**Motor-driven flanged gate valve for DN50 pipelines**

**Who needs it**
- Operators of water, oil, air and steam lines who open and shut a branch remotely. The valve stands fully open or fully shut and never throttles.

**Must fit**
- Pipe flanges: EN 1092-1, DN50 PN16; 250 mm face to face; pipe bore 54 mm.
- Actuator: GOST 34287 type A. It has a 100 mm square foot, four M12 screws on a 104 mm circle, a 70 mm centring recess 5 mm deep and a five-claw coupling 45 mm across. Its drive is hollow: 25 mm clear, to 100 mm above the foot.
- The actuator gives up to 90 N·m at 12 rpm or more. Clockwise shuts.

**Targets**
- Working pressure 16 bar; shell test 24 bar.
- Tight in both flow directions, from 1 bar up to a 17.6 bar seat test.
- Straight, clear opening of at least 45 mm.
- Shuts within 90 N·m even when the grease has dried out, and survives a stall at 90 N·m when freshly greased.
- Full travel within 90 s at 12 rpm.
- Holds its position with the power off, without a brake.
- At most 20 kg, so that one fitter can lift it.
- At most 500 mm high in any position, without the actuator.

**Environment and service**
- Fluid from -20 to 180 °C, with pressure derated when hot.
- Outdoors, unpainted; no rust in the fluid.
- Shaft seal and wearing drive parts renewable in the line, with the pressure off.

**Making it**
- 2,000 a year, by a precision steel foundry with its own machine shop.
- General lathes and mills with fixtures; no dedicated machining line. Fitters match and test each valve by hand.

The designer's answer:

## What the pipe and the actuator demand

At 16 bar, a gate sealing on a 54 mm mean diameter carries 1.6 × π/4 × 54² = 3.7 kN. The harder load comes from the actuator, which may stall at 90 N·m on fresh grease. The same 90 N·m must still shut the valve on dry grease. I take friction as 0.10 fresh, 0.15 normal and 0.25 dry.

I set the seating thrust at 8 kN. With faces sloping 5° and a friction of 0.15, and leaving out the packing's drag, each seat gets 8 / (2 × (sin 5° + 0.15 cos 5°)) = 17 kN. Over a ring 50 to 58 mm across (679 mm²) that is 25 MPa.

## Choosing the layout

| Choice | Alternative | Why it loses |
|---|---|---|
| Solid wedge between sloping seats | Parallel gate pressed on by the fluid | At 1 bar it has 229 N on 679 mm², or 0.3 MPa, to seal with |
| Rising stem, screw outside the fluid | Fixed-height stem, screw inside the wedge | The thread sits in hot fluid where grease cannot stay, and the wedge must swallow 60 mm of screw |
| Greased plain thrust rings | Ball thrust bearings | 90 N·m becomes about 60 kN of thrust, which unloads the bonnet gasket |
| Yoke cast in one with the bonnet | Bolted yoke | Adds a joint in the thrust path and another fit between packing and drive nut |

The rising stem costs height: 396 mm shut, 443 mm open. It ends 56 mm above the actuator pad, inside the hollow drive.

## Using friction to limit thrust

The stem thread is Tr18 × 4, left-hand so that clockwise shuts. The nut's collar runs between rings at a mean radius of 27 mm. At a friction of 0.15 the thread takes 1.9 N·m per kN and the collar 0.15 × 27 = 4.0, together 5.9.

| Friction | Torque for 8 kN | Thrust at 90 N·m |
|---|---|---|
| 0.10 | 33 N·m | 22 kN |
| 0.15 | 47 N·m | 15 kN |
| 0.25 | 76 N·m | 9.5 kN |

The collar therefore caps the stall at 22 kN and still leaves 9.5 kN to shut a dry valve. Low-friction washers must never be fitted here.

The lead angle is atan(4 / (π × 16)) = 4.5°. The thread's friction angle is 5.9° even at 0.10, so it holds without a brake. The finer standard pitch, 2 mm, would need 30 turns, or 150 s.

## Clearing the bore and finding the seats

The wedge's lower edge lies 32 mm below the pipe axis and must rise to 25 mm above it: 57 mm. Add 0.5 mm of play at the stem's head and half a turn for the travel switch, and 60 mm, or 15 turns, is enough. There a cone on the stem meets a backseat under the packing, which is the upper stop.

Ribs 6 mm wide in the body run in 8 mm grooves in the wedge and keep the flow from tilting it. The stem's head sits in a T-slot along the pipe, so the wedge can centre itself. Two flats above the head and the ribs also stop the stem from turning.

The wedge faces still cover the seats 5 mm below the new position. That is the allowance for wear.

## Keeping the joints tight at a stall

Four M12 studs at 35 N·m give 58 kN in all, and 30 MPa on an 86 × 99.5 mm gasket. A stall at 16 bar takes off 22 kN of thrust and 11 kN of pressure, leaving 13 MPa. At the 60 kN of ball bearings nothing would be left.

Five packing rings fill a 28 mm box round the 18 mm stem. Two gland bolts at 4.4 kN each press them with 8.8 kN / 361 mm² = 24 MPa. The gland lifts clear of the bolts, which then swing aside, and leaves about 39 mm over the box for winding in new rings.

Each yoke arm is a 26 × 6 mm strip with a 13 mm rib. The pair has 455 mm², so 22 kN gives 48 MPa of direct tension; bending adds to it, and must be worked out for a hot yoke before release.

## Pieces, materials and processes

| Piece | Material | Process | What it asks of the shape |
|---|---|---|---|
| Body | 304 | Lost-wax cast, turned, drilled, seats lapped | Filleted walls, stock on cut faces, both seats cut in one clamping |
| Bonnet | 304 | Lost-wax cast, turned from both ends, drilled | Backseat, box and housing on one axis |
| Wedge | 316 | Lost-wax cast, slot milled, ground, lapped | Dished faces, open grooves and slot |
| Gland | 304 | Lost-wax cast, turned, drilled | Must pass between the yoke arms |
| Stem | 17-4PH | Turned, milled, ground | Thread relief |
| Stem nut | Brass CW617N | Turned, milled, drilled | Claw slots open to a cutter |
| Retainer | 420 | Turned, drilled | Spanner holes |

Casting suits 2,000 a year because chamber, ribs and yoke come near to shape and general machines finish the rest. Unpainted 304, 316 and 17-4PH keep rust out of the fluid. Brass keeps the nut from galling on the stem thread.

The body's necks are 62 mm outside, which leaves (62 − 50) / 2 = 6 mm of wall round the waterway. Pressure alone would allow 58 mm and 4 mm walls, about 0.4 kg lighter, but valve standards ask for 5 to 5.6 mm.

**Bought:**
- gasket, packing cord, O-ring
- studs and nuts, swing bolts with pins, split pins, washers and nuts
- two hardened 48 × 60 × 3 mm thrust rings
- lock screw and grease nipple

The hinge pins are hardened to 40 HRC: 4.4 kN bends a 6 mm pin to about 820 MPa.

## Order of assembly

1. Lap the seats until their own wedge shows two unbroken rings. Keep the pair together.
2. Slide the stem's head into the wedge, lower both onto the ribs and lay in the gasket.
3. Pin the swing bolts to the bonnet, set the gland in the empty box, then lower the bonnet over the stem and tighten the studs crosswise.
4. Lift the gland, wind in the rings with their joints 90° apart and tighten to 7 N·m.
5. Fit the lower thrust ring, the nut with its O-ring, the upper ring and the retainer.
6. Fit lock screw and nipple, grease, cycle and pressure-test.

## Check against the brief

| Target | Verdict |
|---|---|
| Pipe flanges, 250 mm length | Met: 165 mm flanges, four 18 mm holes on 125 mm, 54 mm mouths, 250 mm over the faces |
| Actuator fit | Met: 69.9 mm register in 70, four M12 on 104 mm, 44 mm claws in 45, 18 mm stem in 25 |
| 16 bar, 24 bar test | To be tested; hoop stress in the chamber 2.4 × 78 / 14 = 13 MPa |
| Tight both ways, 1 to 17.6 bar | To be tested on every valve |
| Opening of 45 mm | Met: 50 mm, clear even with the switch half a turn early |
| Shuts when dry | To be tested: 90 N·m gives 1.5 kN more than the 8 kN I set, and pressure on the stem takes 0.4 kN of that; whether the packing's drag fits in the rest must be worked out |
| Survives a stall | Missed as drawn: the body yields locally when hot, and the wedge's T-slot probably yields on opening. To be tested once both are stronger |
| 90 s travel | Met: 75 s |
| Holds without power | Met: 4.5° lead angle against a friction angle of 5.9° |
| 20 kg | Met: 17.1 kg |
| 500 mm height | Met: 443 mm open |
| -20 to 180 °C | Missed as drawn: liquid shut in between the seats builds pressure as it heats, and the model has no relief. The body needs a relief valve before release, then a test at a derated pressure still to be taken from EN 1092-1 |
| Unpainted outdoors, no rust in the fluid | Met for the fluid: body, bonnet, wedge and stem are 304, 316 and 17-4PH. Outside, the 420 retainer and hinge pins may stain; to be tested, and changed to 17-4PH if they rust |
| Service in the line | Met: packing through the yoke, 59 mm nut out through the 63 mm retainer thread, stem with the bonnet off |

**Weak spots still open:**
- A torque switch set at 76 N·m or less may not seat a dry valve fully, and the packing's drag raises that limit. The lowest setting, now 75 N·m, must rise to suit.
- Wedge and seats are both bare stainless steel and may gall as they slide. Handbook limits for such pairs lie below 25 MPa, so the wedge or the seats need a hard facing, not in the model yet, and then a test.

## Weak stubs and a sharp slot

The model that follows has neither of these two changes yet, and each of them holds up its release.

- At a 22 kN stall I estimate 200 MPa at the root of the seat stubs, against a yield of 205 when cold. When hot, or below a friction of 0.10, the body yields locally. Thicker stubs must keep it below yield at 180 °C, with margin for slicker grease; they take room from the chamber.
- Pulling a stuck wedge with 22 kN probably yields the sharp corner of its T-slot, and when hot it brings the walls beside the slot close to yield. The corner needs a radius that clears the stem's head, and the boss more metal along the pipe, to stay below yield at 180 °C with the same margin for slicker grease.

design.py (build123d, millimetres) builds the pieces and their assembly, and ends with product, the parts list, where each made piece names the folder of its shop programs. Its other words: bodies: what moves as one, the first standing still; joints: a tree, each at 0 in the pose drawn; holds_by: the pair that keeps a setting, or hand, or load; flexible: thin and springy; stops: copies that meet at the end of a range; couples: gears, screws, belts and cables; order: each copy with the way it comes from, and how far; show: about six seconds of the product at work; stands: false if it is held, hung or bolted down; mounted: what a wall, door or bench holds; part_of: the larger machine; in_place: wound, tied or threaded where it sits; yearly: how many are made in a year; spec: the ratings, loads, sizes and flows of such a product; lead: screwed in along its way; tolerances: datums, sizes and fits that matter, by piece.

FILE: design.py
"""Flanged stainless wedge gate valve DN50 PN16 with rising stem, for a multi-turn actuator. Drawn shut."""
import math

from build123d import *


# Pipe flanges: EN 1092-1 DN50 PN16 form B1; length EN 558 series 15
LENGTH = 250
FLANGE_D, FLANGE_T = 165, 18
RAISED_D, RAISED_H = 102, 3
FLANGE_PCD, FLANGE_HOLE = 125, 18
FLANGE_FRONT = LENGTH / 2 - RAISED_H
FLANGE_BACK = FLANGE_FRONT - FLANGE_T
HUB_D, HUB_L, HUB_R = 64, 7, 3
EDGE = 0.5  # chamfer of turned edges

# Body: heights from the pipe's axis
NECK_D, NECK_BLEND = 62, 6
CHAMBER_D = 85
BELLY_R, BELLY_HALF, BELLY_END_R, BELLY_BLEND = 50, 37, 20, 20
BORE, MOUTH_D = 50, 54  # the waterway widens to the pipe's bore within each flange
WALL, BELLY_WALL, JOINT_R = 7, 9, 5
BODY_TOP, BODY_JOINT_T = 108, 14
SEAT_D, SEAT_GAP, SEAT_ANGLE = 58, 28, 5  # gap on the pipe's axis
STUB_X, STUB_ROOT_D = 18, 72  # behind each seat its stub thickens toward the wall
GUIDE_W, GUIDE_Y, GUIDE_TOP, GUIDE_LEAD = 6, 30, 76, 10  # pointed at the top to find the wedge's grooves

# Bonnet joint: male and female faces shut the gasket in
JOINT_D, JOINT_T, JOINT_GAP = 140, 12, 1.7
STUD_PCD, STUD_HOLE, STUD_D, STUD_L, STUD_OUT = 116, 13.5, 12, 55, 15.5
SPIGOT_D, SPIGOT_H, SPIGOT_PLAY = 74, 8, 0.15
GASKET_BORE, GASKET_D, RECESS_D, RECESS_H = 86, 99.5, 100, 2.5
GASKET_FREE, GASKET_T = 2, 1.4  # squeezed 30%, at 30 MPa, by 35 N m on the pasted studs
MALE_H = JOINT_GAP + RECESS_H - GASKET_T

# Bonnet: heights from the underside of its flange
DOME_D, DOME_EAVE, DOME_TOP, DOME_R, DOME_FOOT_R = 82, 29, 32, 12, 5
ROOM_D, ROOF = 65, 23
BACKSEAT_D, THROAT_D = 23, 18.5
BOX_D, BOX_TOP, BOX_BORE, BOX_MOUTH = 45, 60, 28, 1
BOX_FLOOR = 33
ARM_X, ARM_T, ARM_W, ARM_R = 28, 6, 26, 9
RIB_W, RIB_FOOT, RIB_KNEE, KNEE_R = 13, 30, 47, 13
LUG_GAP, LUG_T, LUG_R = 13, 7, 7.5
PIN_Y, PIN_Z, PIN_HOLE = 31, 49.5, 6.1
HOUSING_D, HOUSING_Z = 80, 126
HOUSING_BORE, JOURNAL_D = 60.2, 32
NIPPLE_Z, NIPPLE_D, NIPPLE_SPOT, NIPPLE_SEAT = 163.5, 10, 14, 39  # DIN 71412, M10x1
LOCK_Z, LOCK_D, LOCK_L = 181, 6, 16

# Actuator pad and claws: GOST 34287 type A
PAD, PAD_T, PAD_R, PAD_TOP = 100, 19, 10, 194
PAD_PCD, PAD_THREAD = 104, 12
REGISTER_D, REGISTER_H = 69.9, 3  # enters the actuator's 70 recess
BONNET_TOP = PAD_TOP + REGISTER_H
CLAWS, CLAW_D, CLAW_BORE, CLAW_H, CLAW_GAP, CLAW_START = 5, 44, 28, 6, 37, 7  # gap and start in degrees

# Plain thrust bearings: the nut's collar runs greased between two DIN 988 rings
THRUST_BORE, THRUST_D, THRUST_T, END_PLAY = 48, 60, 3, 0.3

# Stem nut: heights from its lower end
NUT_H = 74
NUT_THREAD_L, JOURNAL_PLAY = 36, 0.1
COLLAR_D, COLLAR_Z, COLLAR_T = 59, 11, 32
WAIST_D, WAIST_L = 44, 18  # the grease room in the middle of the collar
GREASE_HOLE, GREASE_PCD = 3, 52  # from the waist to the thread and to both thrust faces
SEAL_BORE, SEAL_CORD, SEAL_GROOVE_W, SEAL_Z = 41, 2, 2.7, 52  # O-ring, squeezed 20%
WAIST_Z = COLLAR_Z + COLLAR_T / 2

# Retainer: ISO 261 M65x2, 6H/6g
RETAINER_D, RETAINER_PITCH, RETAINER_H, RETAINER_BORE, RETAINER_EDGE = 65, 2, 22, 44.2, 1.5
NOSE_D, NOSE_H = 62, 9  # plain land for the lock screw
SEAL_LEAD, SEAL_LEAD_ANGLE = 2, 20
RETAINER_SEAT, RETAINER_THREAD_Z = 176, 184.5  # it is tightened on a shoulder, which sets the nut's end play
SPANNER_PCD, SPANNER_HOLE, SPANNER_DEPTH = 53.5, 5, 6
HOUSING_FLOOR = RETAINER_SEAT - 2 * THRUST_T - COLLAR_T - END_PLAY

# Wedge: heights from the pipe's axis
WEDGE_W, WEDGE_H, WEDGE_RISE = 62, 66, 1  # the faces cover the seats from 3 higher to 5 lower, the travel for wear
DISH_D, DISH_FLOOR_D, DISH_RISE, WEB_T = 42, 32, 3.5, 14
EAR_T, EAR_Y, EAR_H, GUIDE_PLAY, GROOVE_R = 16, 33.5, 32, 1, 1
BOSS_T, BOSS_W, SLOT_Z, SLOT_PLAY, LIP_T = 27, 57, 35, 0.5, 14

# Stem: ISO 2904 Tr18x4 left-hand; heights from its foot
STEM_D, STEM_L, PITCH, FLANK = 18, 265, 4, 15
CREST_PLAY, BACKLASH = 0.25, 0.2
ROOT_D = STEM_D - PITCH - 2 * CREST_PLAY
RELIEF_Z, THREAD_Z, RELIEF_D = 140, 151, 13.4
HEAD_D, HEAD_H, TANG_W, TANG_H = 24, 8, 12, 16
STROKE = 60  # 15 turns from seat to backseat; the bore is clear from 57.5

# Gland, packing and swing bolts
GLAND_D, GLAND_T, GLAND_EAR_R, GLAND_BORE, GLAND_MOUTH, GLAND_HOLE = 36, 10, 9.5, 19, 22, 9
SLEEVE_D, SLEEVE_L = 27.8, 16.5
RINGS, RING_FREE, RING_H = 5, 5, 4  # squeezed 20%, at 24 MPa, by 7 N m on the gland nuts
BOLT_D, BOLT_L, EYE_D = 8, 45, 14
PIN_D, PIN_L, PIN_GRIP, SPLIT_D = 6, 35, 31, 1.6  # ISO 2341 B
WASHER_BORE, WASHER_D, WASHER_T = 8.4, 14.8, 2  # DIN 127 B
STUD_NUT_H = 10.8

# Levels above the floor
AXIS_LEVEL = FLANGE_D / 2
BONNET_LEVEL = AXIS_LEVEL + BODY_TOP + JOINT_GAP
STEM_LEVEL = AXIS_LEVEL + SLOT_Z
GLAND_LEVEL = BONNET_LEVEL + BOX_FLOOR + RINGS * RING_H
RETAINER_LEVEL = BONNET_LEVEL + RETAINER_SEAT
NUT_LEVEL = RETAINER_LEVEL - THRUST_T - COLLAR_T - COLLAR_Z
CONE_Z = BONNET_LEVEL + ROOF - (HEAD_D - BACKSEAT_D) / 2 - STROKE - STEM_LEVEL  # the stem's cone meets the backseat at full lift
NUT_GROOVE_Z = (STEM_LEVEL + THREAD_Z + PITCH / 2 - NUT_LEVEL) % PITCH - 2 * PITCH
WEDGE_TOP = SLOT_Z + HEAD_H + SLOT_PLAY + LIP_T
GLAND_H = SLEEVE_L + GLAND_T

UP = (Align.CENTER, Align.CENTER, Align.MIN)
DOWN = (Align.CENTER, Align.CENTER, Align.MAX)


def outline(*corners):
    """A face through corners (u, v) or (u, v, fillet radius)."""
    with BuildSketch() as sketch:
        Polygon(*[c[:2] for c in corners], align=None)
        for u, v, radius in (c for c in corners if len(c) == 3):
            fillet(sketch.vertices().sort_by_distance((u, v, 0))[0], radius)
    return sketch.sketch


def bolt_circle(pcd):
    """Four places that straddle the centre lines."""
    return PolarLocations(pcd / 2, 4, 45)


def rims(part, d):
    """The round edges of that diameter."""
    return part.edges().filter_by(GeomType.CIRCLE).filter_by(lambda e: abs(2 * e.radius - d) < 0.01)


def taper(gap):
    """The room between two seat planes that lie gap apart on the pipe's axis."""
    reach = WEDGE_H / 2 + 2
    lean = reach * math.tan(math.radians(SEAT_ANGLE))
    with BuildPart() as room:
        with BuildSketch(Plane.XZ):
            Polygon((lean - gap / 2, -reach), (gap / 2 - lean, -reach), (gap / 2 + lean, reach), (-lean - gap / 2, reach), align=None)
        extrude(amount=reach, both=True)
    return room.part


def chamber(top, inset=0, belly_inset=0):
    """The upright chamber and the belly round the wedge; with insets, the room inside."""
    x, r = BELLY_HALF - inset, BELLY_END_R - inset / 2
    with BuildPart() as shell:
        with BuildSketch(Plane.XZ):
            Circle(CHAMBER_D / 2 - inset)
            Rectangle(CHAMBER_D - 2 * inset, top, align=(Align.CENTER, Align.MIN))
            split(bisect_by=Plane.YZ)
        revolve(axis=Axis.Z)
        with BuildSketch(Plane.XZ):
            with BuildLine():
                crown = ThreePointArc((-x, r), (0, BELLY_R - belly_inset), (x, r))
                Polyline(crown @ 1, (r, 0), (-r, 0), crown @ 0)
            make_face()
        revolve(axis=Axis.X)
        fillet(shell.edges(Select.NEW), BELLY_BLEND + belly_inset)
    return shell.part


def body_casting(stock=0.0):
    """The body before drilling, with stock on the faces that are cut."""
    back, front, rim = FLANGE_BACK - stock, FLANGE_FRONT + stock, FLANGE_D / 2 + stock
    under = BODY_TOP - BODY_JOINT_T
    with BuildPart() as hollow:
        add(chamber(BODY_TOP + stock, WALL, BELLY_WALL))
        with BuildSketch(Plane.XZ):  # the necks run on to the seats
            Polygon((0, 0), (CHAMBER_D / 2, 0), (CHAMBER_D / 2, STUB_ROOT_D / 2), (STUB_X, SEAT_D / 2), (0, SEAT_D / 2), align=None)
            mirror(about=Plane.YZ)
        revolve(axis=Axis.X, mode=Mode.SUBTRACT)
        fillet(hollow.edges(Select.NEW), 2.5)
        with BuildSketch(Plane.XZ.offset(GUIDE_Y), Plane.XZ.offset(-GUIDE_Y - BELLY_R)):
            add(outline((-GUIDE_W / 2, -BELLY_R), (GUIDE_W / 2, -BELLY_R), (GUIDE_W / 2, GUIDE_TOP, 10), (0, GUIDE_TOP + GUIDE_LEAD, 1), (-GUIDE_W / 2, GUIDE_TOP, 10)))
        extrude(amount=BELLY_R, mode=Mode.SUBTRACT)
        fillet(hollow.edges(Select.NEW), 1.2)
    with BuildPart() as seat_gap:
        Cylinder(SEAT_D / 2 + EDGE, LENGTH, rotation=(0, 90, 0))
        add(taper(SEAT_GAP - stock), mode=Mode.INTERSECT)
    with BuildPart() as body:
        add(chamber(BODY_TOP))
        Cylinder(NECK_D / 2, 2 * FLANGE_BACK, rotation=(0, 90, 0))
        fillet(body.edges(Select.NEW), NECK_BLEND)
        with BuildSketch(Plane.XZ):
            add(outline((FLANGE_BACK - HUB_L - 2, 0), (LENGTH / 2 + stock, 0), (LENGTH / 2 + stock, RAISED_D / 2), (front, RAISED_D / 2 + RAISED_H),
                        (front, rim), (back, rim), (back, HUB_D / 2, HUB_R - stock), (FLANGE_BACK - HUB_L, HUB_D / 2), (FLANGE_BACK - HUB_L - 2, NECK_D / 2)))
            mirror(about=Plane.YZ)
        revolve(axis=Axis.X)
        with BuildSketch(Plane.XZ):
            add(outline((0, GUIDE_TOP), (CHAMBER_D / 2, GUIDE_TOP), (CHAMBER_D / 2, under, JOINT_R), (JOINT_D / 2 - EDGE, under),
                        (JOINT_D / 2 + stock, under + EDGE + stock), (JOINT_D / 2 + stock, BODY_TOP + stock), (0, BODY_TOP + stock)))
        revolve(axis=Axis.Z)
        add([hollow.part, seat_gap.part], mode=Mode.SUBTRACT)
        Cylinder(BORE / 2, 2 * LENGTH, rotation=(0, 90, 0), mode=Mode.SUBTRACT)
    return body.part


def make_body():
    with BuildPart() as body:
        add(body_casting())
        with Locations((0, 0, BODY_TOP)):
            CounterBoreHole(SPIGOT_D / 2, RECESS_D / 2, RECESS_H, SPIGOT_H)
            with bolt_circle(STUD_PCD):
                Hole(STUD_HOLE / 2, BODY_JOINT_T)
        with PolarLocations(FLANGE_BACK, 2):
            Cone(BORE / 2, MOUTH_D / 2, FLANGE_T + RAISED_H, rotation=(0, 90, 0), align=UP, mode=Mode.SUBTRACT)
        with BuildSketch(Plane.YZ.offset(FLANGE_BACK), Plane.YZ.offset(-LENGTH / 2)):
            with bolt_circle(FLANGE_PCD):
                Circle(FLANGE_HOLE / 2)
        extrude(amount=FLANGE_T + RAISED_H, mode=Mode.SUBTRACT)
        chamfer(rims(body, FLANGE_D) + rims(body, JOINT_D).group_by(Axis.Z)[-1] + rims(body, SPIGOT_D).group_by(Axis.Z)[-1], EDGE)
    return body.part


def bonnet_casting(stock=0.0):
    """Flange, dome, stuffing box, lugs, yoke, housing and pad before boring, with stock on the faces that are cut."""
    rim, spigot, arm_out = JOINT_D / 2 + stock, (SPIGOT_D - SPIGOT_PLAY) / 2 + stock, ARM_X + ARM_T
    male, rib_out = GASKET_D / 2 + stock, HOUSING_D / 2 - EDGE
    with BuildPart() as arm:
        with BuildSketch(Plane.XZ):
            add(outline((0, BOX_TOP - ARM_T), (arm_out, BOX_TOP - ARM_T, ARM_R + ARM_T), (arm_out, HOUSING_Z), (ARM_X, HOUSING_Z), (ARM_X, BOX_TOP, ARM_R), (0, BOX_TOP)))
        extrude(amount=ARM_W / 2, both=True)
        with BuildSketch(Plane.XZ):
            add(outline((0, ROOF), (RIB_FOOT, ROOF), (RIB_FOOT, RIB_KNEE, KNEE_R), (rib_out, RIB_KNEE + rib_out - RIB_FOOT, 18), (rib_out, HOUSING_Z),
                        (arm_out - 1, HOUSING_Z), (arm_out - 1, BOX_TOP - 3, ARM_R), (0, BOX_TOP - 3)))
        extrude(amount=RIB_W / 2, both=True)
        for width in (ARM_W, RIB_W):
            sides = arm.faces().filter_by(Axis.Y).filter_by(lambda f: abs(abs(f.center().Y) - width / 2) < 0.01)
            fillet(sides.edges().filter_by(lambda e: e.center().X > 1 and ROOF + 1 < e.center().Z < HOUSING_Z - 1), 1.2)
    with BuildPart() as bonnet:
        with BuildSketch(Plane.XY.offset(PAD_TOP - PAD_T)):
            RectangleRounded(PAD, PAD, PAD_R)
        extrude(amount=PAD_T + stock)
        fillet(bonnet.edges().group_by(Axis.Z)[0], 1.5)
        chamfer(bonnet.edges().group_by(Axis.Z)[-1], EDGE + stock)
        with Locations((0, 0, HOUSING_Z)):
            Cylinder(HOUSING_D / 2, PAD_TOP - HOUSING_Z, align=UP)
            Cylinder(REGISTER_D / 2 + stock, BONNET_TOP + stock - HOUSING_Z, align=UP)
        fillet(rims(bonnet, HOUSING_D).group_by(Axis.Z)[-1], 2)
        with BuildSketch(Plane.YZ):
            add(outline((0, -SPIGOT_H - stock), (spigot, -SPIGOT_H - stock), (spigot, -MALE_H - stock), (male, -MALE_H - stock), (male, -stock),
                        (rim, -stock), (rim, JOINT_T + stock), (DOME_D / 2, JOINT_T + stock, DOME_FOOT_R - stock), (DOME_D / 2, DOME_EAVE, DOME_R),
                        (BOX_D / 2, DOME_TOP, 4), (BOX_D / 2, BOX_TOP), (0, BOX_TOP)))
        revolve(axis=Axis.Z)
        with PolarLocations(0, 2):
            add(arm.part)
        fillet(bonnet.edges(Select.NEW).filter_by_position(Axis.Z, ROOF, BOX_TOP - 0.01), 1.5)
        with PolarLocations(0, 2), GridLocations(LUG_GAP + LUG_T, 0, 2, 1):
            add(lug())
        fillet(bonnet.edges(Select.NEW), 0.8)
        with BuildSketch(Plane.YZ):
            add(outline((0, -SPIGOT_H - stock), (ROOM_D / 2, -SPIGOT_H - stock), (ROOM_D / 2, ROOF, 9), (0, ROOF)))
        revolve(axis=Axis.Z, mode=Mode.SUBTRACT)
    return bonnet.part


def lug():
    """One cheek of a swing bolt's hinge; its back rises to the rim of the stuffing box."""
    with BuildPart() as cheek:
        with BuildSketch(Plane.YZ):
            with BuildLine():
                nose = CenterArc((PIN_Y, PIN_Z), LUG_R, -90, 168)
                Polyline(nose @ 1, (BOX_BORE / 2 + 2, BOX_TOP - EDGE), (BOX_BORE / 2 + 2, PIN_Z - LUG_R), nose @ 0)
            make_face()
        extrude(amount=LUG_T / 2, both=True)
        fillet(cheek.faces().filter_by(Axis.X).edges().filter_by(Axis.Z, reverse=True), 1)
    return cheek.part


def make_bonnet():
    with BuildPart() as bonnet:
        add(bonnet_casting())
        with Locations((0, 0, BONNET_TOP)):
            CounterBoreHole((RETAINER_D - RETAINER_PITCH) / 2, RETAINER_D / 2, BONNET_TOP - RETAINER_THREAD_Z, BONNET_TOP - RETAINER_SEAT)
            CounterBoreHole(JOURNAL_D / 2, HOUSING_BORE / 2, BONNET_TOP - HOUSING_FLOOR, BONNET_TOP - HOUSING_Z)
        chamfer(rims(bonnet, JOINT_D) + rims(bonnet, SPIGOT_D - SPIGOT_PLAY).group_by(Axis.Z)[0], EDGE)
        for d in (REGISTER_D, RETAINER_D, JOURNAL_D):
            chamfer(rims(bonnet, d).group_by(Axis.Z)[-1], EDGE)
        with BuildSketch(Plane.YZ):  # backseat, throat and stuffing box
            Polygon((0, ROOF), (BACKSEAT_D / 2, ROOF), (THROAT_D / 2, ROOF + (BACKSEAT_D - THROAT_D) / 2), (THROAT_D / 2, BOX_FLOOR),
                    (BOX_BORE / 2, BOX_FLOOR), (BOX_BORE / 2, BOX_TOP - BOX_MOUTH), (BOX_BORE / 2 + BOX_MOUTH, BOX_TOP), (0, BOX_TOP), align=None)
        revolve(axis=Axis.Z, mode=Mode.SUBTRACT)
        with bolt_circle(STUD_PCD):
            Hole(STUD_HOLE / 2, JOINT_T)
        with Locations((0, 0, PAD_TOP)), bolt_circle(PAD_PCD):
            CounterSinkHole(PAD_THREAD / 2, PAD_THREAD / 2 + EDGE, PAD_T, 90)
        with Locations((0, PIN_Y, PIN_Z), (0, -PIN_Y, PIN_Z)):
            Cylinder(PIN_HOLE / 2, BOX_D, rotation=(0, 90, 0), mode=Mode.SUBTRACT)
        with Locations(Location((0, -HOUSING_D / 2, NIPPLE_Z), (90, 0, 0))):
            CounterBoreHole(NIPPLE_D / 2, NIPPLE_SPOT / 2, HOUSING_D / 2 - NIPPLE_SEAT, HOUSING_D / 4)
        with Locations(Location((0, PAD / 2, LOCK_Z), (-90, 0, 0))):
            Hole(LOCK_D / 2, PAD / 4)
    return bonnet.part


def wedge_casting(stock=0.0):
    """A dished disc with two grooved ears and a boss for the stem"""
    with BuildPart() as wedge:
        with BuildSketch(Plane.YZ), Locations((0, WEDGE_RISE)):
            SlotOverall(WEDGE_H, WEDGE_W, rotation=90)
        extrude(amount=SEAT_GAP, both=True)
        add(taper(SEAT_GAP + 2 * stock), mode=Mode.INTERSECT)
        with BuildSketch():
            RectangleRounded(BOSS_T, BOSS_W, 2)
        extrude(amount=WEDGE_TOP)
        fillet(wedge.edges(Select.NEW), 1.2)
        with BuildSketch(Plane.YZ):
            RectangleRounded(2 * EAR_Y, EAR_H, 3)
        extrude(amount=EAR_T / 2, both=True)
        fillet(wedge.edges(Select.NEW), 1.5)
        with BuildSketch():
            with PolarLocations(GUIDE_Y - GUIDE_PLAY, 2, 90):
                RectangleRounded(EAR_Y, GUIDE_W + 2 * GUIDE_PLAY, GROOVE_R, align=(Align.MIN, Align.CENTER))
        extrude(amount=WEDGE_H / 2, both=True, mode=Mode.SUBTRACT)
        with BuildSketch(Plane.XY.offset(WEDGE_RISE)):
            add(outline((WEB_T / 2, 0), (SEAT_GAP, 0), (SEAT_GAP, DISH_D / 2), (WEB_T / 2 + DISH_RISE, DISH_D / 2, 1.5), (WEB_T / 2, DISH_FLOOR_D / 2, 4)))
            mirror(about=Plane.YZ)
        revolve(axis=Axis((0, 0, WEDGE_RISE), (1, 0, 0)), mode=Mode.SUBTRACT)
    return wedge.part


def make_wedge():
    with BuildPart() as wedge:
        add(wedge_casting())
        with Locations((0, 0, SLOT_Z)):  # the T-slot runs along the pipe, so the wedge finds its own seats
            Box(SEAT_GAP, HEAD_D + 2 * SLOT_PLAY, HEAD_H + SLOT_PLAY, align=UP, mode=Mode.SUBTRACT)
            Box(SEAT_GAP, TANG_W + SLOT_PLAY, WEDGE_TOP, align=UP, mode=Mode.SUBTRACT)
    return wedge.part


def thread_turn(floor_r, mouth_r, width):
    """One left-hand turn of a trapezoidal groove that is width wide at the pitch diameter."""
    pitch_r, slope = STEM_D / 2 - PITCH / 4, math.tan(math.radians(FLANK))
    floor, mouth = width / 2 - abs(floor_r - pitch_r) * slope, width / 2 + abs(mouth_r - pitch_r) * slope
    with BuildPart() as turn:
        with BuildLine():
            Helix(PITCH, PITCH, pitch_r, lefthand=True)
        with BuildSketch(Plane.XZ):
            Polygon((floor_r, -floor), (mouth_r, -mouth), (mouth_r, mouth), (floor_r, floor), align=None)
        sweep(is_frenet=True)
    return turn.part


def make_stem():
    r, relief = STEM_D / 2, RELIEF_D / 2
    ramp = r - relief
    groove = thread_turn(ROOT_D / 2, r + CREST_PLAY, PITCH / 2 + BACKLASH)
    with BuildPart() as stem:
        with BuildSketch(Plane.YZ):
            Polygon((0, 0), (HEAD_D / 2 - EDGE, 0), (HEAD_D / 2, EDGE), (HEAD_D / 2, CONE_Z), (r, CONE_Z + HEAD_D / 2 - r),
                    (r, RELIEF_Z - 2 * ramp), (relief, RELIEF_Z), (relief, THREAD_Z - ramp), (r, THREAD_Z),
                    (r, STEM_L - ramp), (relief, STEM_L), (0, STEM_L), align=None)
        revolve(axis=Axis.Z)
        with Locations((0, 0, HEAD_H)), PolarLocations(TANG_W / 2, 2, 90):  # the tang keeps the stem from turning
            Box(HEAD_D, HEAD_D, TANG_H, align=(Align.MIN, Align.CENTER, Align.MIN), mode=Mode.SUBTRACT)
        for z in range(THREAD_Z - PITCH, STEM_L + PITCH, PITCH):
            add(groove.moved(Pos(0, 0, z)), mode=Mode.SUBTRACT, clean=False)
    return stem.part


def make_stem_nut():
    journal, collar, claw = (JOURNAL_D - JOURNAL_PLAY) / 2, COLLAR_D / 2, CLAW_D / 2
    core, mouth, shoulder = (STEM_D - PITCH) / 2, STEM_D / 2 + EDGE, COLLAR_Z + COLLAR_T
    groove = thread_turn(STEM_D / 2 + CREST_PLAY, core - CREST_PLAY, PITCH / 2)
    spread = CLAW_D * math.tan(math.radians(CLAW_GAP / 2))
    with BuildPart() as nut:
        with BuildSketch(Plane.YZ):
            Polygon((core, mouth - core), (mouth, 0), (journal - EDGE, 0), (journal, EDGE), (journal, COLLAR_Z), (collar, COLLAR_Z), (collar, shoulder), (claw, shoulder),
                    (claw, NUT_H - EDGE), (claw - EDGE, NUT_H), (CLAW_BORE / 2, NUT_H), (CLAW_BORE / 2, NUT_THREAD_L), (core, NUT_THREAD_L), align=None)
            for d, z, width in ((WAIST_D, WAIST_Z, WAIST_L), (SEAL_BORE, SEAL_Z, SEAL_GROOVE_W)):
                with Locations((d / 2, z)):
                    Rectangle(collar, width, align=(Align.MIN, Align.CENTER), mode=Mode.SUBTRACT)
        revolve(axis=Axis.Z)
        with Locations((0, 0, WAIST_Z)):
            Cylinder(GREASE_HOLE / 2, COLLAR_D, rotation=(90, 0, 0), mode=Mode.SUBTRACT)
            with PolarLocations(GREASE_PCD / 2, 2):
                Cylinder(GREASE_HOLE / 2, COLLAR_T, mode=Mode.SUBTRACT)
        with BuildSketch(Plane.XY.offset(NUT_H)):
            with PolarLocations(0, CLAWS, CLAW_START):
                Polygon((0, 0), (CLAW_D, -spread), (CLAW_D, spread), align=None)
        extrude(amount=-CLAW_H, mode=Mode.SUBTRACT)
        for rise in range(0, NUT_THREAD_L + 3 * PITCH, PITCH):
            add(groove.moved(Pos(0, 0, NUT_GROOVE_Z + rise)), mode=Mode.SUBTRACT, clean=False)
    return nut.part


def make_retainer():
    r, bore, nose = RETAINER_D / 2, RETAINER_BORE / 2, NOSE_D / 2
    with BuildPart() as retainer:
        with BuildSketch(Plane.XZ):
            Polygon((bore, SEAL_LEAD), (bore + SEAL_LEAD * math.tan(math.radians(SEAL_LEAD_ANGLE)), 0), (nose, 0), (nose, NOSE_H), (r, NOSE_H + r - nose),
                    (r, RETAINER_H - RETAINER_EDGE), (r - RETAINER_EDGE, RETAINER_H), (bore, RETAINER_H), align=None)
        revolve(axis=Axis.Z)
        with Locations((0, 0, RETAINER_H)), PolarLocations(SPANNER_PCD / 2, 2):
            Hole(SPANNER_HOLE / 2, SPANNER_DEPTH)
    return retainer.part


def gland_casting(stock=0.0):
    """Sleeve and two-eared flange before boring."""
    lean = math.asin((GLAND_D / 2 - GLAND_EAR_R) / PIN_Y)
    waist, tip = GLAND_D / 2 / math.cos(lean), GLAND_D / 2 / math.sin(lean)
    with BuildPart() as gland:
        with BuildSketch(Plane.XY.offset(SLEEVE_L)):
            add(outline((waist, 0, GLAND_D / 2), (0, tip, GLAND_EAR_R), (-waist, 0, GLAND_D / 2), (0, -tip, GLAND_EAR_R)))
        extrude(amount=GLAND_T)
        fillet(gland.faces().filter_by(Axis.Z).edges(), 1)
        with Locations((0, 0, SLEEVE_L)):
            Cylinder(SLEEVE_D / 2 + stock, SLEEVE_L + stock, align=DOWN)
    return gland.part


def make_gland():
    with BuildPart() as gland:
        add(gland_casting())
        chamfer(gland.edges().group_by(Axis.Z)[0], EDGE)
        with Locations((0, 0, GLAND_H)):
            CounterSinkHole(GLAND_BORE / 2, GLAND_MOUTH / 2, counter_sink_angle=90)
            with PolarLocations(PIN_Y, 2, 90):
                Hole(GLAND_HOLE / 2)
    return gland.part


# Bought parts
def make_ring(bore, d, height):
    with BuildPart() as ring:
        Cylinder(d / 2, height, align=UP)
        Hole(bore / 2)
    return ring.part


def make_washer():
    with BuildPart() as washer:
        add(make_ring(WASHER_BORE, WASHER_D, WASHER_T))
        with Locations(Location((0, -WASHER_D / 2, WASHER_T / 2), (0, 30, 0))):  # the slanting split
            Box(0.8, WASHER_D / 2, 4 * WASHER_T, mode=Mode.SUBTRACT)
    return washer.part


def make_o_ring():
    with BuildPart() as ring:
        Torus((SEAL_BORE + SEAL_CORD) / 2, SEAL_CORD / 2)
    return ring.part


def make_hex_nut(d, flats, height):
    with BuildPart() as nut:
        Cylinder(0.58 * flats, height, align=UP)
        chamfer(nut.edges().filter_by(GeomType.CIRCLE), 0.07 * flats)
        with BuildSketch():
            RegularPolygon(flats / 2, 6, major_radius=False)
        extrude(amount=height, mode=Mode.INTERSECT)
        Hole(d / 2)
    return nut.part


def make_stud(d, length):
    with BuildPart() as stud:
        Cylinder(d / 2, length, align=DOWN)
        chamfer(stud.edges().filter_by(GeomType.CIRCLE), 0.6)
    return stud.part


def make_lock_screw():
    with BuildPart() as screw:
        add(make_stud(LOCK_D, LOCK_L))
        with BuildSketch():
            RegularPolygon(1.5, 6, major_radius=False)
        extrude(amount=-3.5, mode=Mode.SUBTRACT)
    return screw.part


def make_swing_bolt():
    with BuildPart() as bolt:
        Sphere(EYE_D / 2)
        Box(BOLT_D + 0.2, EYE_D, EYE_D, mode=Mode.INTERSECT)
        with Locations((0, 0, BOLT_L)):
            add(make_stud(BOLT_D, BOLT_L))
        Cylinder(PIN_HOLE / 2, EYE_D, rotation=(0, 90, 0), mode=Mode.SUBTRACT)
    return bolt.part


def make_hinge_pin():
    with BuildPart() as pin:
        Cylinder(PIN_D / 2, PIN_L, align=DOWN)
        Cylinder(5, 2, align=UP)
        chamfer(pin.edges().group_by(Axis.Z)[0] + pin.edges().group_by(Axis.Z)[-1], EDGE)
        with Locations((0, 0, -PIN_GRIP)):
            Cylinder(SPLIT_D / 2, 2 * PIN_D, rotation=(0, 90, 0), mode=Mode.SUBTRACT)
    return pin.part


def make_split_pin():
    """The eye stands above the hinge pin; one leg stays straight and the other is spread."""
    wire, eye_r, leg, spread = 0.6, 1.4, 25, 30
    with BuildPart() as pin:
        with BuildSketch(Plane.XZ):
            Rectangle(2 * wire, PIN_D + 2)
            with Locations((0, PIN_D / 2 + eye_r)):
                Circle(eye_r)
                Circle(eye_r - wire, mode=Mode.SUBTRACT)
            with Locations((0, -PIN_D / 2 - 1)):
                Rectangle(wire, leg, align=(Align.MAX, Align.MAX))
                Rectangle(wire, leg + 2.5, rotation=spread, align=(Align.MIN, Align.MAX))
        extrude(amount=0.5, both=True)
    return pin.part


def make_grease_nipple():
    with BuildPart() as nipple:
        with BuildSketch():
            RegularPolygon(5.5, 6, major_radius=False, rotation=30)
        extrude(amount=3)
        with BuildSketch(Plane.XZ):
            add(outline((1, -5.5), (NIPPLE_D / 2, -5.5), (NIPPLE_D / 2, 3), (2.5, 4.5), (2.5, 5.8), (3.25, 6.8, 1), (3.25, 8.4, 1), (1.8, 10.5),
                        (1, 10.5), (1, 9.6), (0, 10.1), (0, 0), (1, 0)))
        revolve(axis=Axis.Z)
    return nipple.part


if __name__ == "__main__":
    stud, stud_nut, gland_nut = make_stud(STUD_D, STUD_L), make_hex_nut(STUD_D, 18, STUD_NUT_H), make_hex_nut(BOLT_D, 13, 6.8)
    packing, thrust_washer, washer = make_ring(STEM_D, BOX_BORE, RING_H), make_ring(THRUST_BORE, THRUST_D, THRUST_T), make_washer()
    swing_bolt, hinge_pin, split_pin = make_swing_bolt(), make_hinge_pin(), make_split_pin()
    studs = [Pos(0, 0, BONNET_LEVEL + JOINT_T) * Pos(p.position) for p in bolt_circle(STUD_PCD)]
    hinges = [Pos(0, y, BONNET_LEVEL + PIN_Z) for y in (-PIN_Y, PIN_Y)]
    pins = [hinge * Location((LUG_GAP / 2 + LUG_T, 0, 0), (turn, 0, 0)) for hinge, turn in zip(hinges, (-35, 105))]
    ears = [Pos(0, y, GLAND_LEVEL + GLAND_H) for y in (-PIN_Y, PIN_Y)]
    assembly = Compound(children=[
        Location((0, 0, AXIS_LEVEL)) * make_body(),  # Body-1
        Location((0, 0, AXIS_LEVEL)) * make_wedge(),  # Wedge-1
        Location((0, 0, STEM_LEVEL)) * make_stem(),  # Stem-1
        Location((0, 0, BONNET_LEVEL - MALE_H - GASKET_T)) * make_ring(GASKET_BORE, GASKET_D, GASKET_T),  # Gasket-1
        Location((0, 0, BONNET_LEVEL)) * make_bonnet(),  # Bonnet-1
        *[place * Pos(0, 0, STUD_OUT) * stud for place in studs],  # Stud
        *[place * stud_nut for place in studs],  # Stud nut
        *[place * Location((0, 0, -JOINT_T - JOINT_GAP - BODY_JOINT_T), (180, 0, 0)) * stud_nut for place in studs],  # Stud nut
        *[Pos(0, 0, BONNET_LEVEL + BOX_FLOOR + k * RING_H) * packing for k in range(RINGS)],  # Packing ring
        Location((0, 0, GLAND_LEVEL)) * make_gland(),  # Gland-1
        *[place * swing_bolt for place in hinges],  # Swing bolt
        *[place * Rot(0, 90, 0) * hinge_pin for place in pins],  # Hinge pin
        *[place * Pos(-PIN_GRIP, 0, 0) * split_pin for place in pins],  # Split pin
        *[place * washer for place in ears],  # Washer
        *[place * Location((0, 0, WASHER_T), (0, 0, 15)) * gland_nut for place in ears],  # Gland nut
        *[Pos(0, 0, BONNET_LEVEL + z) * thrust_washer for z in (HOUSING_FLOOR, RETAINER_SEAT - THRUST_T)],  # Thrust washer
        Location((0, 0, NUT_LEVEL)) * make_stem_nut(),  # Stem nut-1
        Location((0, 0, NUT_LEVEL + SEAL_Z)) * make_o_ring(),  # O-ring-1
        Location((0, 0, RETAINER_LEVEL), (0, 0, -15)) * make_retainer(),  # Retainer-1
        Location((0, NOSE_D / 2 + LOCK_L, BONNET_LEVEL + LOCK_Z), (-90, 0, 0)) * make_lock_screw(),  # Lock screw-1
        Location((0, -NIPPLE_SEAT, BONNET_LEVEL + NIPPLE_Z), (90, 0, 0)) * make_grease_nipple(),  # Grease nipple-1
    ])


def copies(name, first, last):
    return [f"{name}-{k}" for k in range(first, last + 1)]


OPEN = 360 * STROKE / PITCH  # degrees at the stem nut
ABOVE, BELOW = [0, 0, 1], [0, 0, -1]
A2 = {"material": "stainless steel 304", "finish": "stainless steel"}
CHROME_STEEL = {"material": "stainless steel 420", "finish": "stainless steel"}
GRAPHITE = {"material": "graphite", "finish": "black graphite"}  # soft expanded graphite, bought at its free size and drawn as squeezed

product = {
    "name": "Flanged stainless wedge gate valve DN50 PN16",
    "yearly": 2000,
    "pieces": {
        "Body": {"folder": "body", **A2},
        "Bonnet": {"folder": "bonnet", **A2,
                   "threads": [{"male": False, "d": RETAINER_D, "pitch": RETAINER_PITCH, "from": [0, 0, RETAINER_THREAD_Z], "to": [0, 0, BONNET_TOP]}]},
        "Wedge": {"folder": "wedge", "material": "stainless steel 316", "finish": "stainless steel"},  # cast 1.4408
        "Stem": {"folder": "stem", "material": "stainless steel 17-4PH", "finish": "stainless steel"},
        "Stem nut": {"folder": "stem_nut", "material": "brass CW617N", "finish": "brass"},
        "Retainer": {"folder": "retainer", **CHROME_STEEL,
                     "threads": [{"male": True, "d": RETAINER_D, "pitch": RETAINER_PITCH, "from": [0, 0, NOSE_H], "to": [0, 0, RETAINER_H]}]},
        "Gland": {"folder": "gland", **A2},
        "Gasket": {"bought": f"reinforced graphite gasket {GASKET_BORE} x {GASKET_D} x {GASKET_FREE}", **GRAPHITE},
        "Packing ring": {"bought": f"braided graphite packing cord {RING_FREE} x {RING_FREE}, scarf-cut to a ring {STEM_D} x {BOX_BORE}", **GRAPHITE},
        "Stud": {"bought": "ROD M12x55", **A2},  # DIN 976-1, A2-70
        "Stud nut": {"bought": "ISO4032 M12", **A2},
        "Swing bolt": {"bought": "swing bolt M8x45, eye for a 6 mm pin, stainless A2", **A2,
                       "threads": [{"male": True, "d": BOLT_D, "pitch": 1.25, "from": [0, 0, 15], "to": [0, 0, BOLT_L]}]},
        "Hinge pin": {"bought": "clevis pin ISO2341 B 6 x 35, hardened and tempered to 40 HRC", **CHROME_STEEL},
        "Split pin": {"bought": "opened split pin ISO1234 1.6 x 32, stainless A2", "flexible": True, **A2},  # no spring: it stays bent
        "Washer": {"bought": "spring lock washer M8, DIN 127 B, stainless A2", **A2},
        "Gland nut": {"bought": "ISO4032 M8", **A2},
        "Thrust washer": {"bought": f"supporting ring DIN 988 S {THRUST_BORE} x {THRUST_D} x {THRUST_T}, stainless, hardened and ground", **CHROME_STEEL},
        "O-ring": {"bought": f"ORING {SEAL_BORE}x{SEAL_CORD}", "material": "rubber FKM", "finish": "black rubber"},  # keeps grease in and rain out
        "Lock screw": {"bought": "ISO4026 M6x16", **A2},  # set with thread lock once the pasted retainer is tight
        "Grease nipple": {"bought": "grease nipple M10x1, DIN 71412 A, straight", "material": "brass", "finish": "brass", "grams": 6,
                          "threads": [{"male": True, "d": NIPPLE_D, "pitch": 1, "from": [0, 0, -5.5], "to": [0, 0, 0]}]},
    },
    "bodies": {"frame": ["Body-1"], "nut": ["Stem nut-1", "O-ring-1"], "gate": ["Stem-1", "Wedge-1"]},
    "joints": [
        {"name": "drive", "type": "hinge", "on": "frame", "moves": "nut", "at": [0, 0, NUT_LEVEL + COLLAR_Z], "axis": ABOVE, "range": [0, OPEN],
         "holds_by": ["Stem nut-1", "Stem-1"]},  # the thread locks itself
        {"name": "lift", "type": "slide", "on": "frame", "moves": "gate", "at": [0, 0, GLAND_LEVEL], "axis": ABOVE, "range": [0, STROKE]},
    ],
    "couples": [{"follows": "lift", "drive": "drive", "ratio": PITCH / 360, "left": True, "between": ["Stem-1", "Stem nut-1"]}],
    # The actuator closes on torque, set anywhere from 75 to 90 N m; its travel switch cuts off half a turn before the backseat.
    "stops": [{"joint": "lift", "at": 0, "between": ["Wedge-1", "Body-1"]}, {"joint": "lift", "at": STROKE, "between": ["Stem-1", "Bonnet-1"]}],
    "order": [
        {"put": ["Body-1"]},
        {"group": "gate", "steps": [{"put": ["Wedge-1"]}, {"put": ["Stem-1"], "from": [1, 0, 0], "travel": 40}]},
        {"put": ["@gate"], "from": ABOVE, "travel": 150},  # the seats are lapped until this wedge blues two unbroken rings; the pair stays together
        {"put": ["Gasket-1"], "from": ABOVE, "travel": 200},
        {"group": "top", "steps": [
            {"put": ["Bonnet-1"]},
            {"put": ["Swing bolt-1"], "from": [0, -1, 0], "travel": 60},
            {"put": ["Swing bolt-2"], "from": [0, 1, 0], "travel": 60},
            {"put": copies("Hinge pin", 1, 2), "from": [1, 0, 0], "travel": 40},
            {"put": copies("Split pin", 1, 2), "in_place": "opened"},
            {"put": ["Gland-1"], "path": [[0, 0, 44], [0, -100, 0]]}]},
        {"put": ["@top"], "from": ABOVE, "travel": 210},
        {"put": copies("Stud", 1, 4), "from": ABOVE, "travel": 50},
        {"put": copies("Stud nut", 5, 8), "from": BELOW, "travel": 15},
        {"put": copies("Stud nut", 1, 4), "from": ABOVE, "travel": 20},
        # With the gland slid up the stem, each cut ring is wrapped round the plain shank and tamped home, joints 90 degrees apart
        *[{"put": [copy], "in_place": "wound"} for copy in copies("Packing ring", 1, RINGS)],
        {"put": copies("Washer", 1, 2), "from": ABOVE, "travel": 20},
        {"put": copies("Gland nut", 1, 2), "from": ABOVE, "travel": 20},
        {"put": ["Thrust washer-1"], "from": ABOVE, "travel": 60},
        {"group": "nut", "steps": [{"put": ["Stem nut-1"]}, {"put": ["O-ring-1"], "from": ABOVE, "travel": 25}]},
        {"put": ["@nut"], "from": ABOVE, "travel": 68, "lead": -PITCH, "at": [0, 0, NUT_LEVEL]},
        {"put": ["Thrust washer-2"], "from": ABOVE, "travel": 45},
        {"put": ["Retainer-1"], "from": ABOVE, "travel": 30},
        {"put": ["Lock screw-1"], "from": [0, 1, 0], "travel": 20},
        {"put": ["Grease nipple-1"], "from": [0, -1, 0], "travel": 20},
    ],
    "tolerances": {  # seats and faces together move a new wedge by 0.9 at most, up or down
        "Body": {"features": [{"at": [side * SEAT_GAP / 2, (BORE + SEAT_D) / 4, 0], "place": 0.05, "ra": 0.2} for side in (1, -1)]},
        "Wedge": {"features": [{"at": [side * SEAT_GAP / 2, (BORE + SEAT_D) / 4, 0], "place": 0.03, "ra": 0.2} for side in (1, -1)]},
        "Bonnet": {"features": [{"at": [REGISTER_D / 2, 0, PAD_TOP + 1], "size": "h9"}]}},
    "show": [{"move": {"drive": OPEN}, "seconds": 3.5, "steady": True}, {"move": {"drive": 0}, "seconds": 3.5, "steady": True}],
    "stands": False,
    "mounted": ["Body-1"],
    "part_of": "pipeline",
    "spec": {
        "size": [LENGTH, FLANGE_D, NUT_LEVEL + NUT_H],
        "grams": 17100,
        "mates": [*[["Body-1", "PN16 flange 50", [side * LENGTH / 2, 0, AXIS_LEVEL], [side, 0, 0]] for side in (-1, 1)], ["Bonnet-1", f"PCD {PAD_PCD}"]],
        "work": [{"drive": "drive", "by": "motor", "out": "lift", "travel": STROKE, "newtons": 8000, "rated": 90000}],
        "loads": [{"in": "Body-1", "bar": 24}, {"in": "Bonnet-1", "bar": 24}, {"joint": "drive", "newton_metres": 90}],
        "flows": [{"of": "water", "bar": 16, "in": [-FLANGE_FRONT, 0, AXIS_LEVEL], "out": [FLANGE_FRONT, 0, AXIS_LEVEL],
                   "open": {"drive": OPEN}, "shut": {"drive": 0}, "bore": BORE}],
    },
}
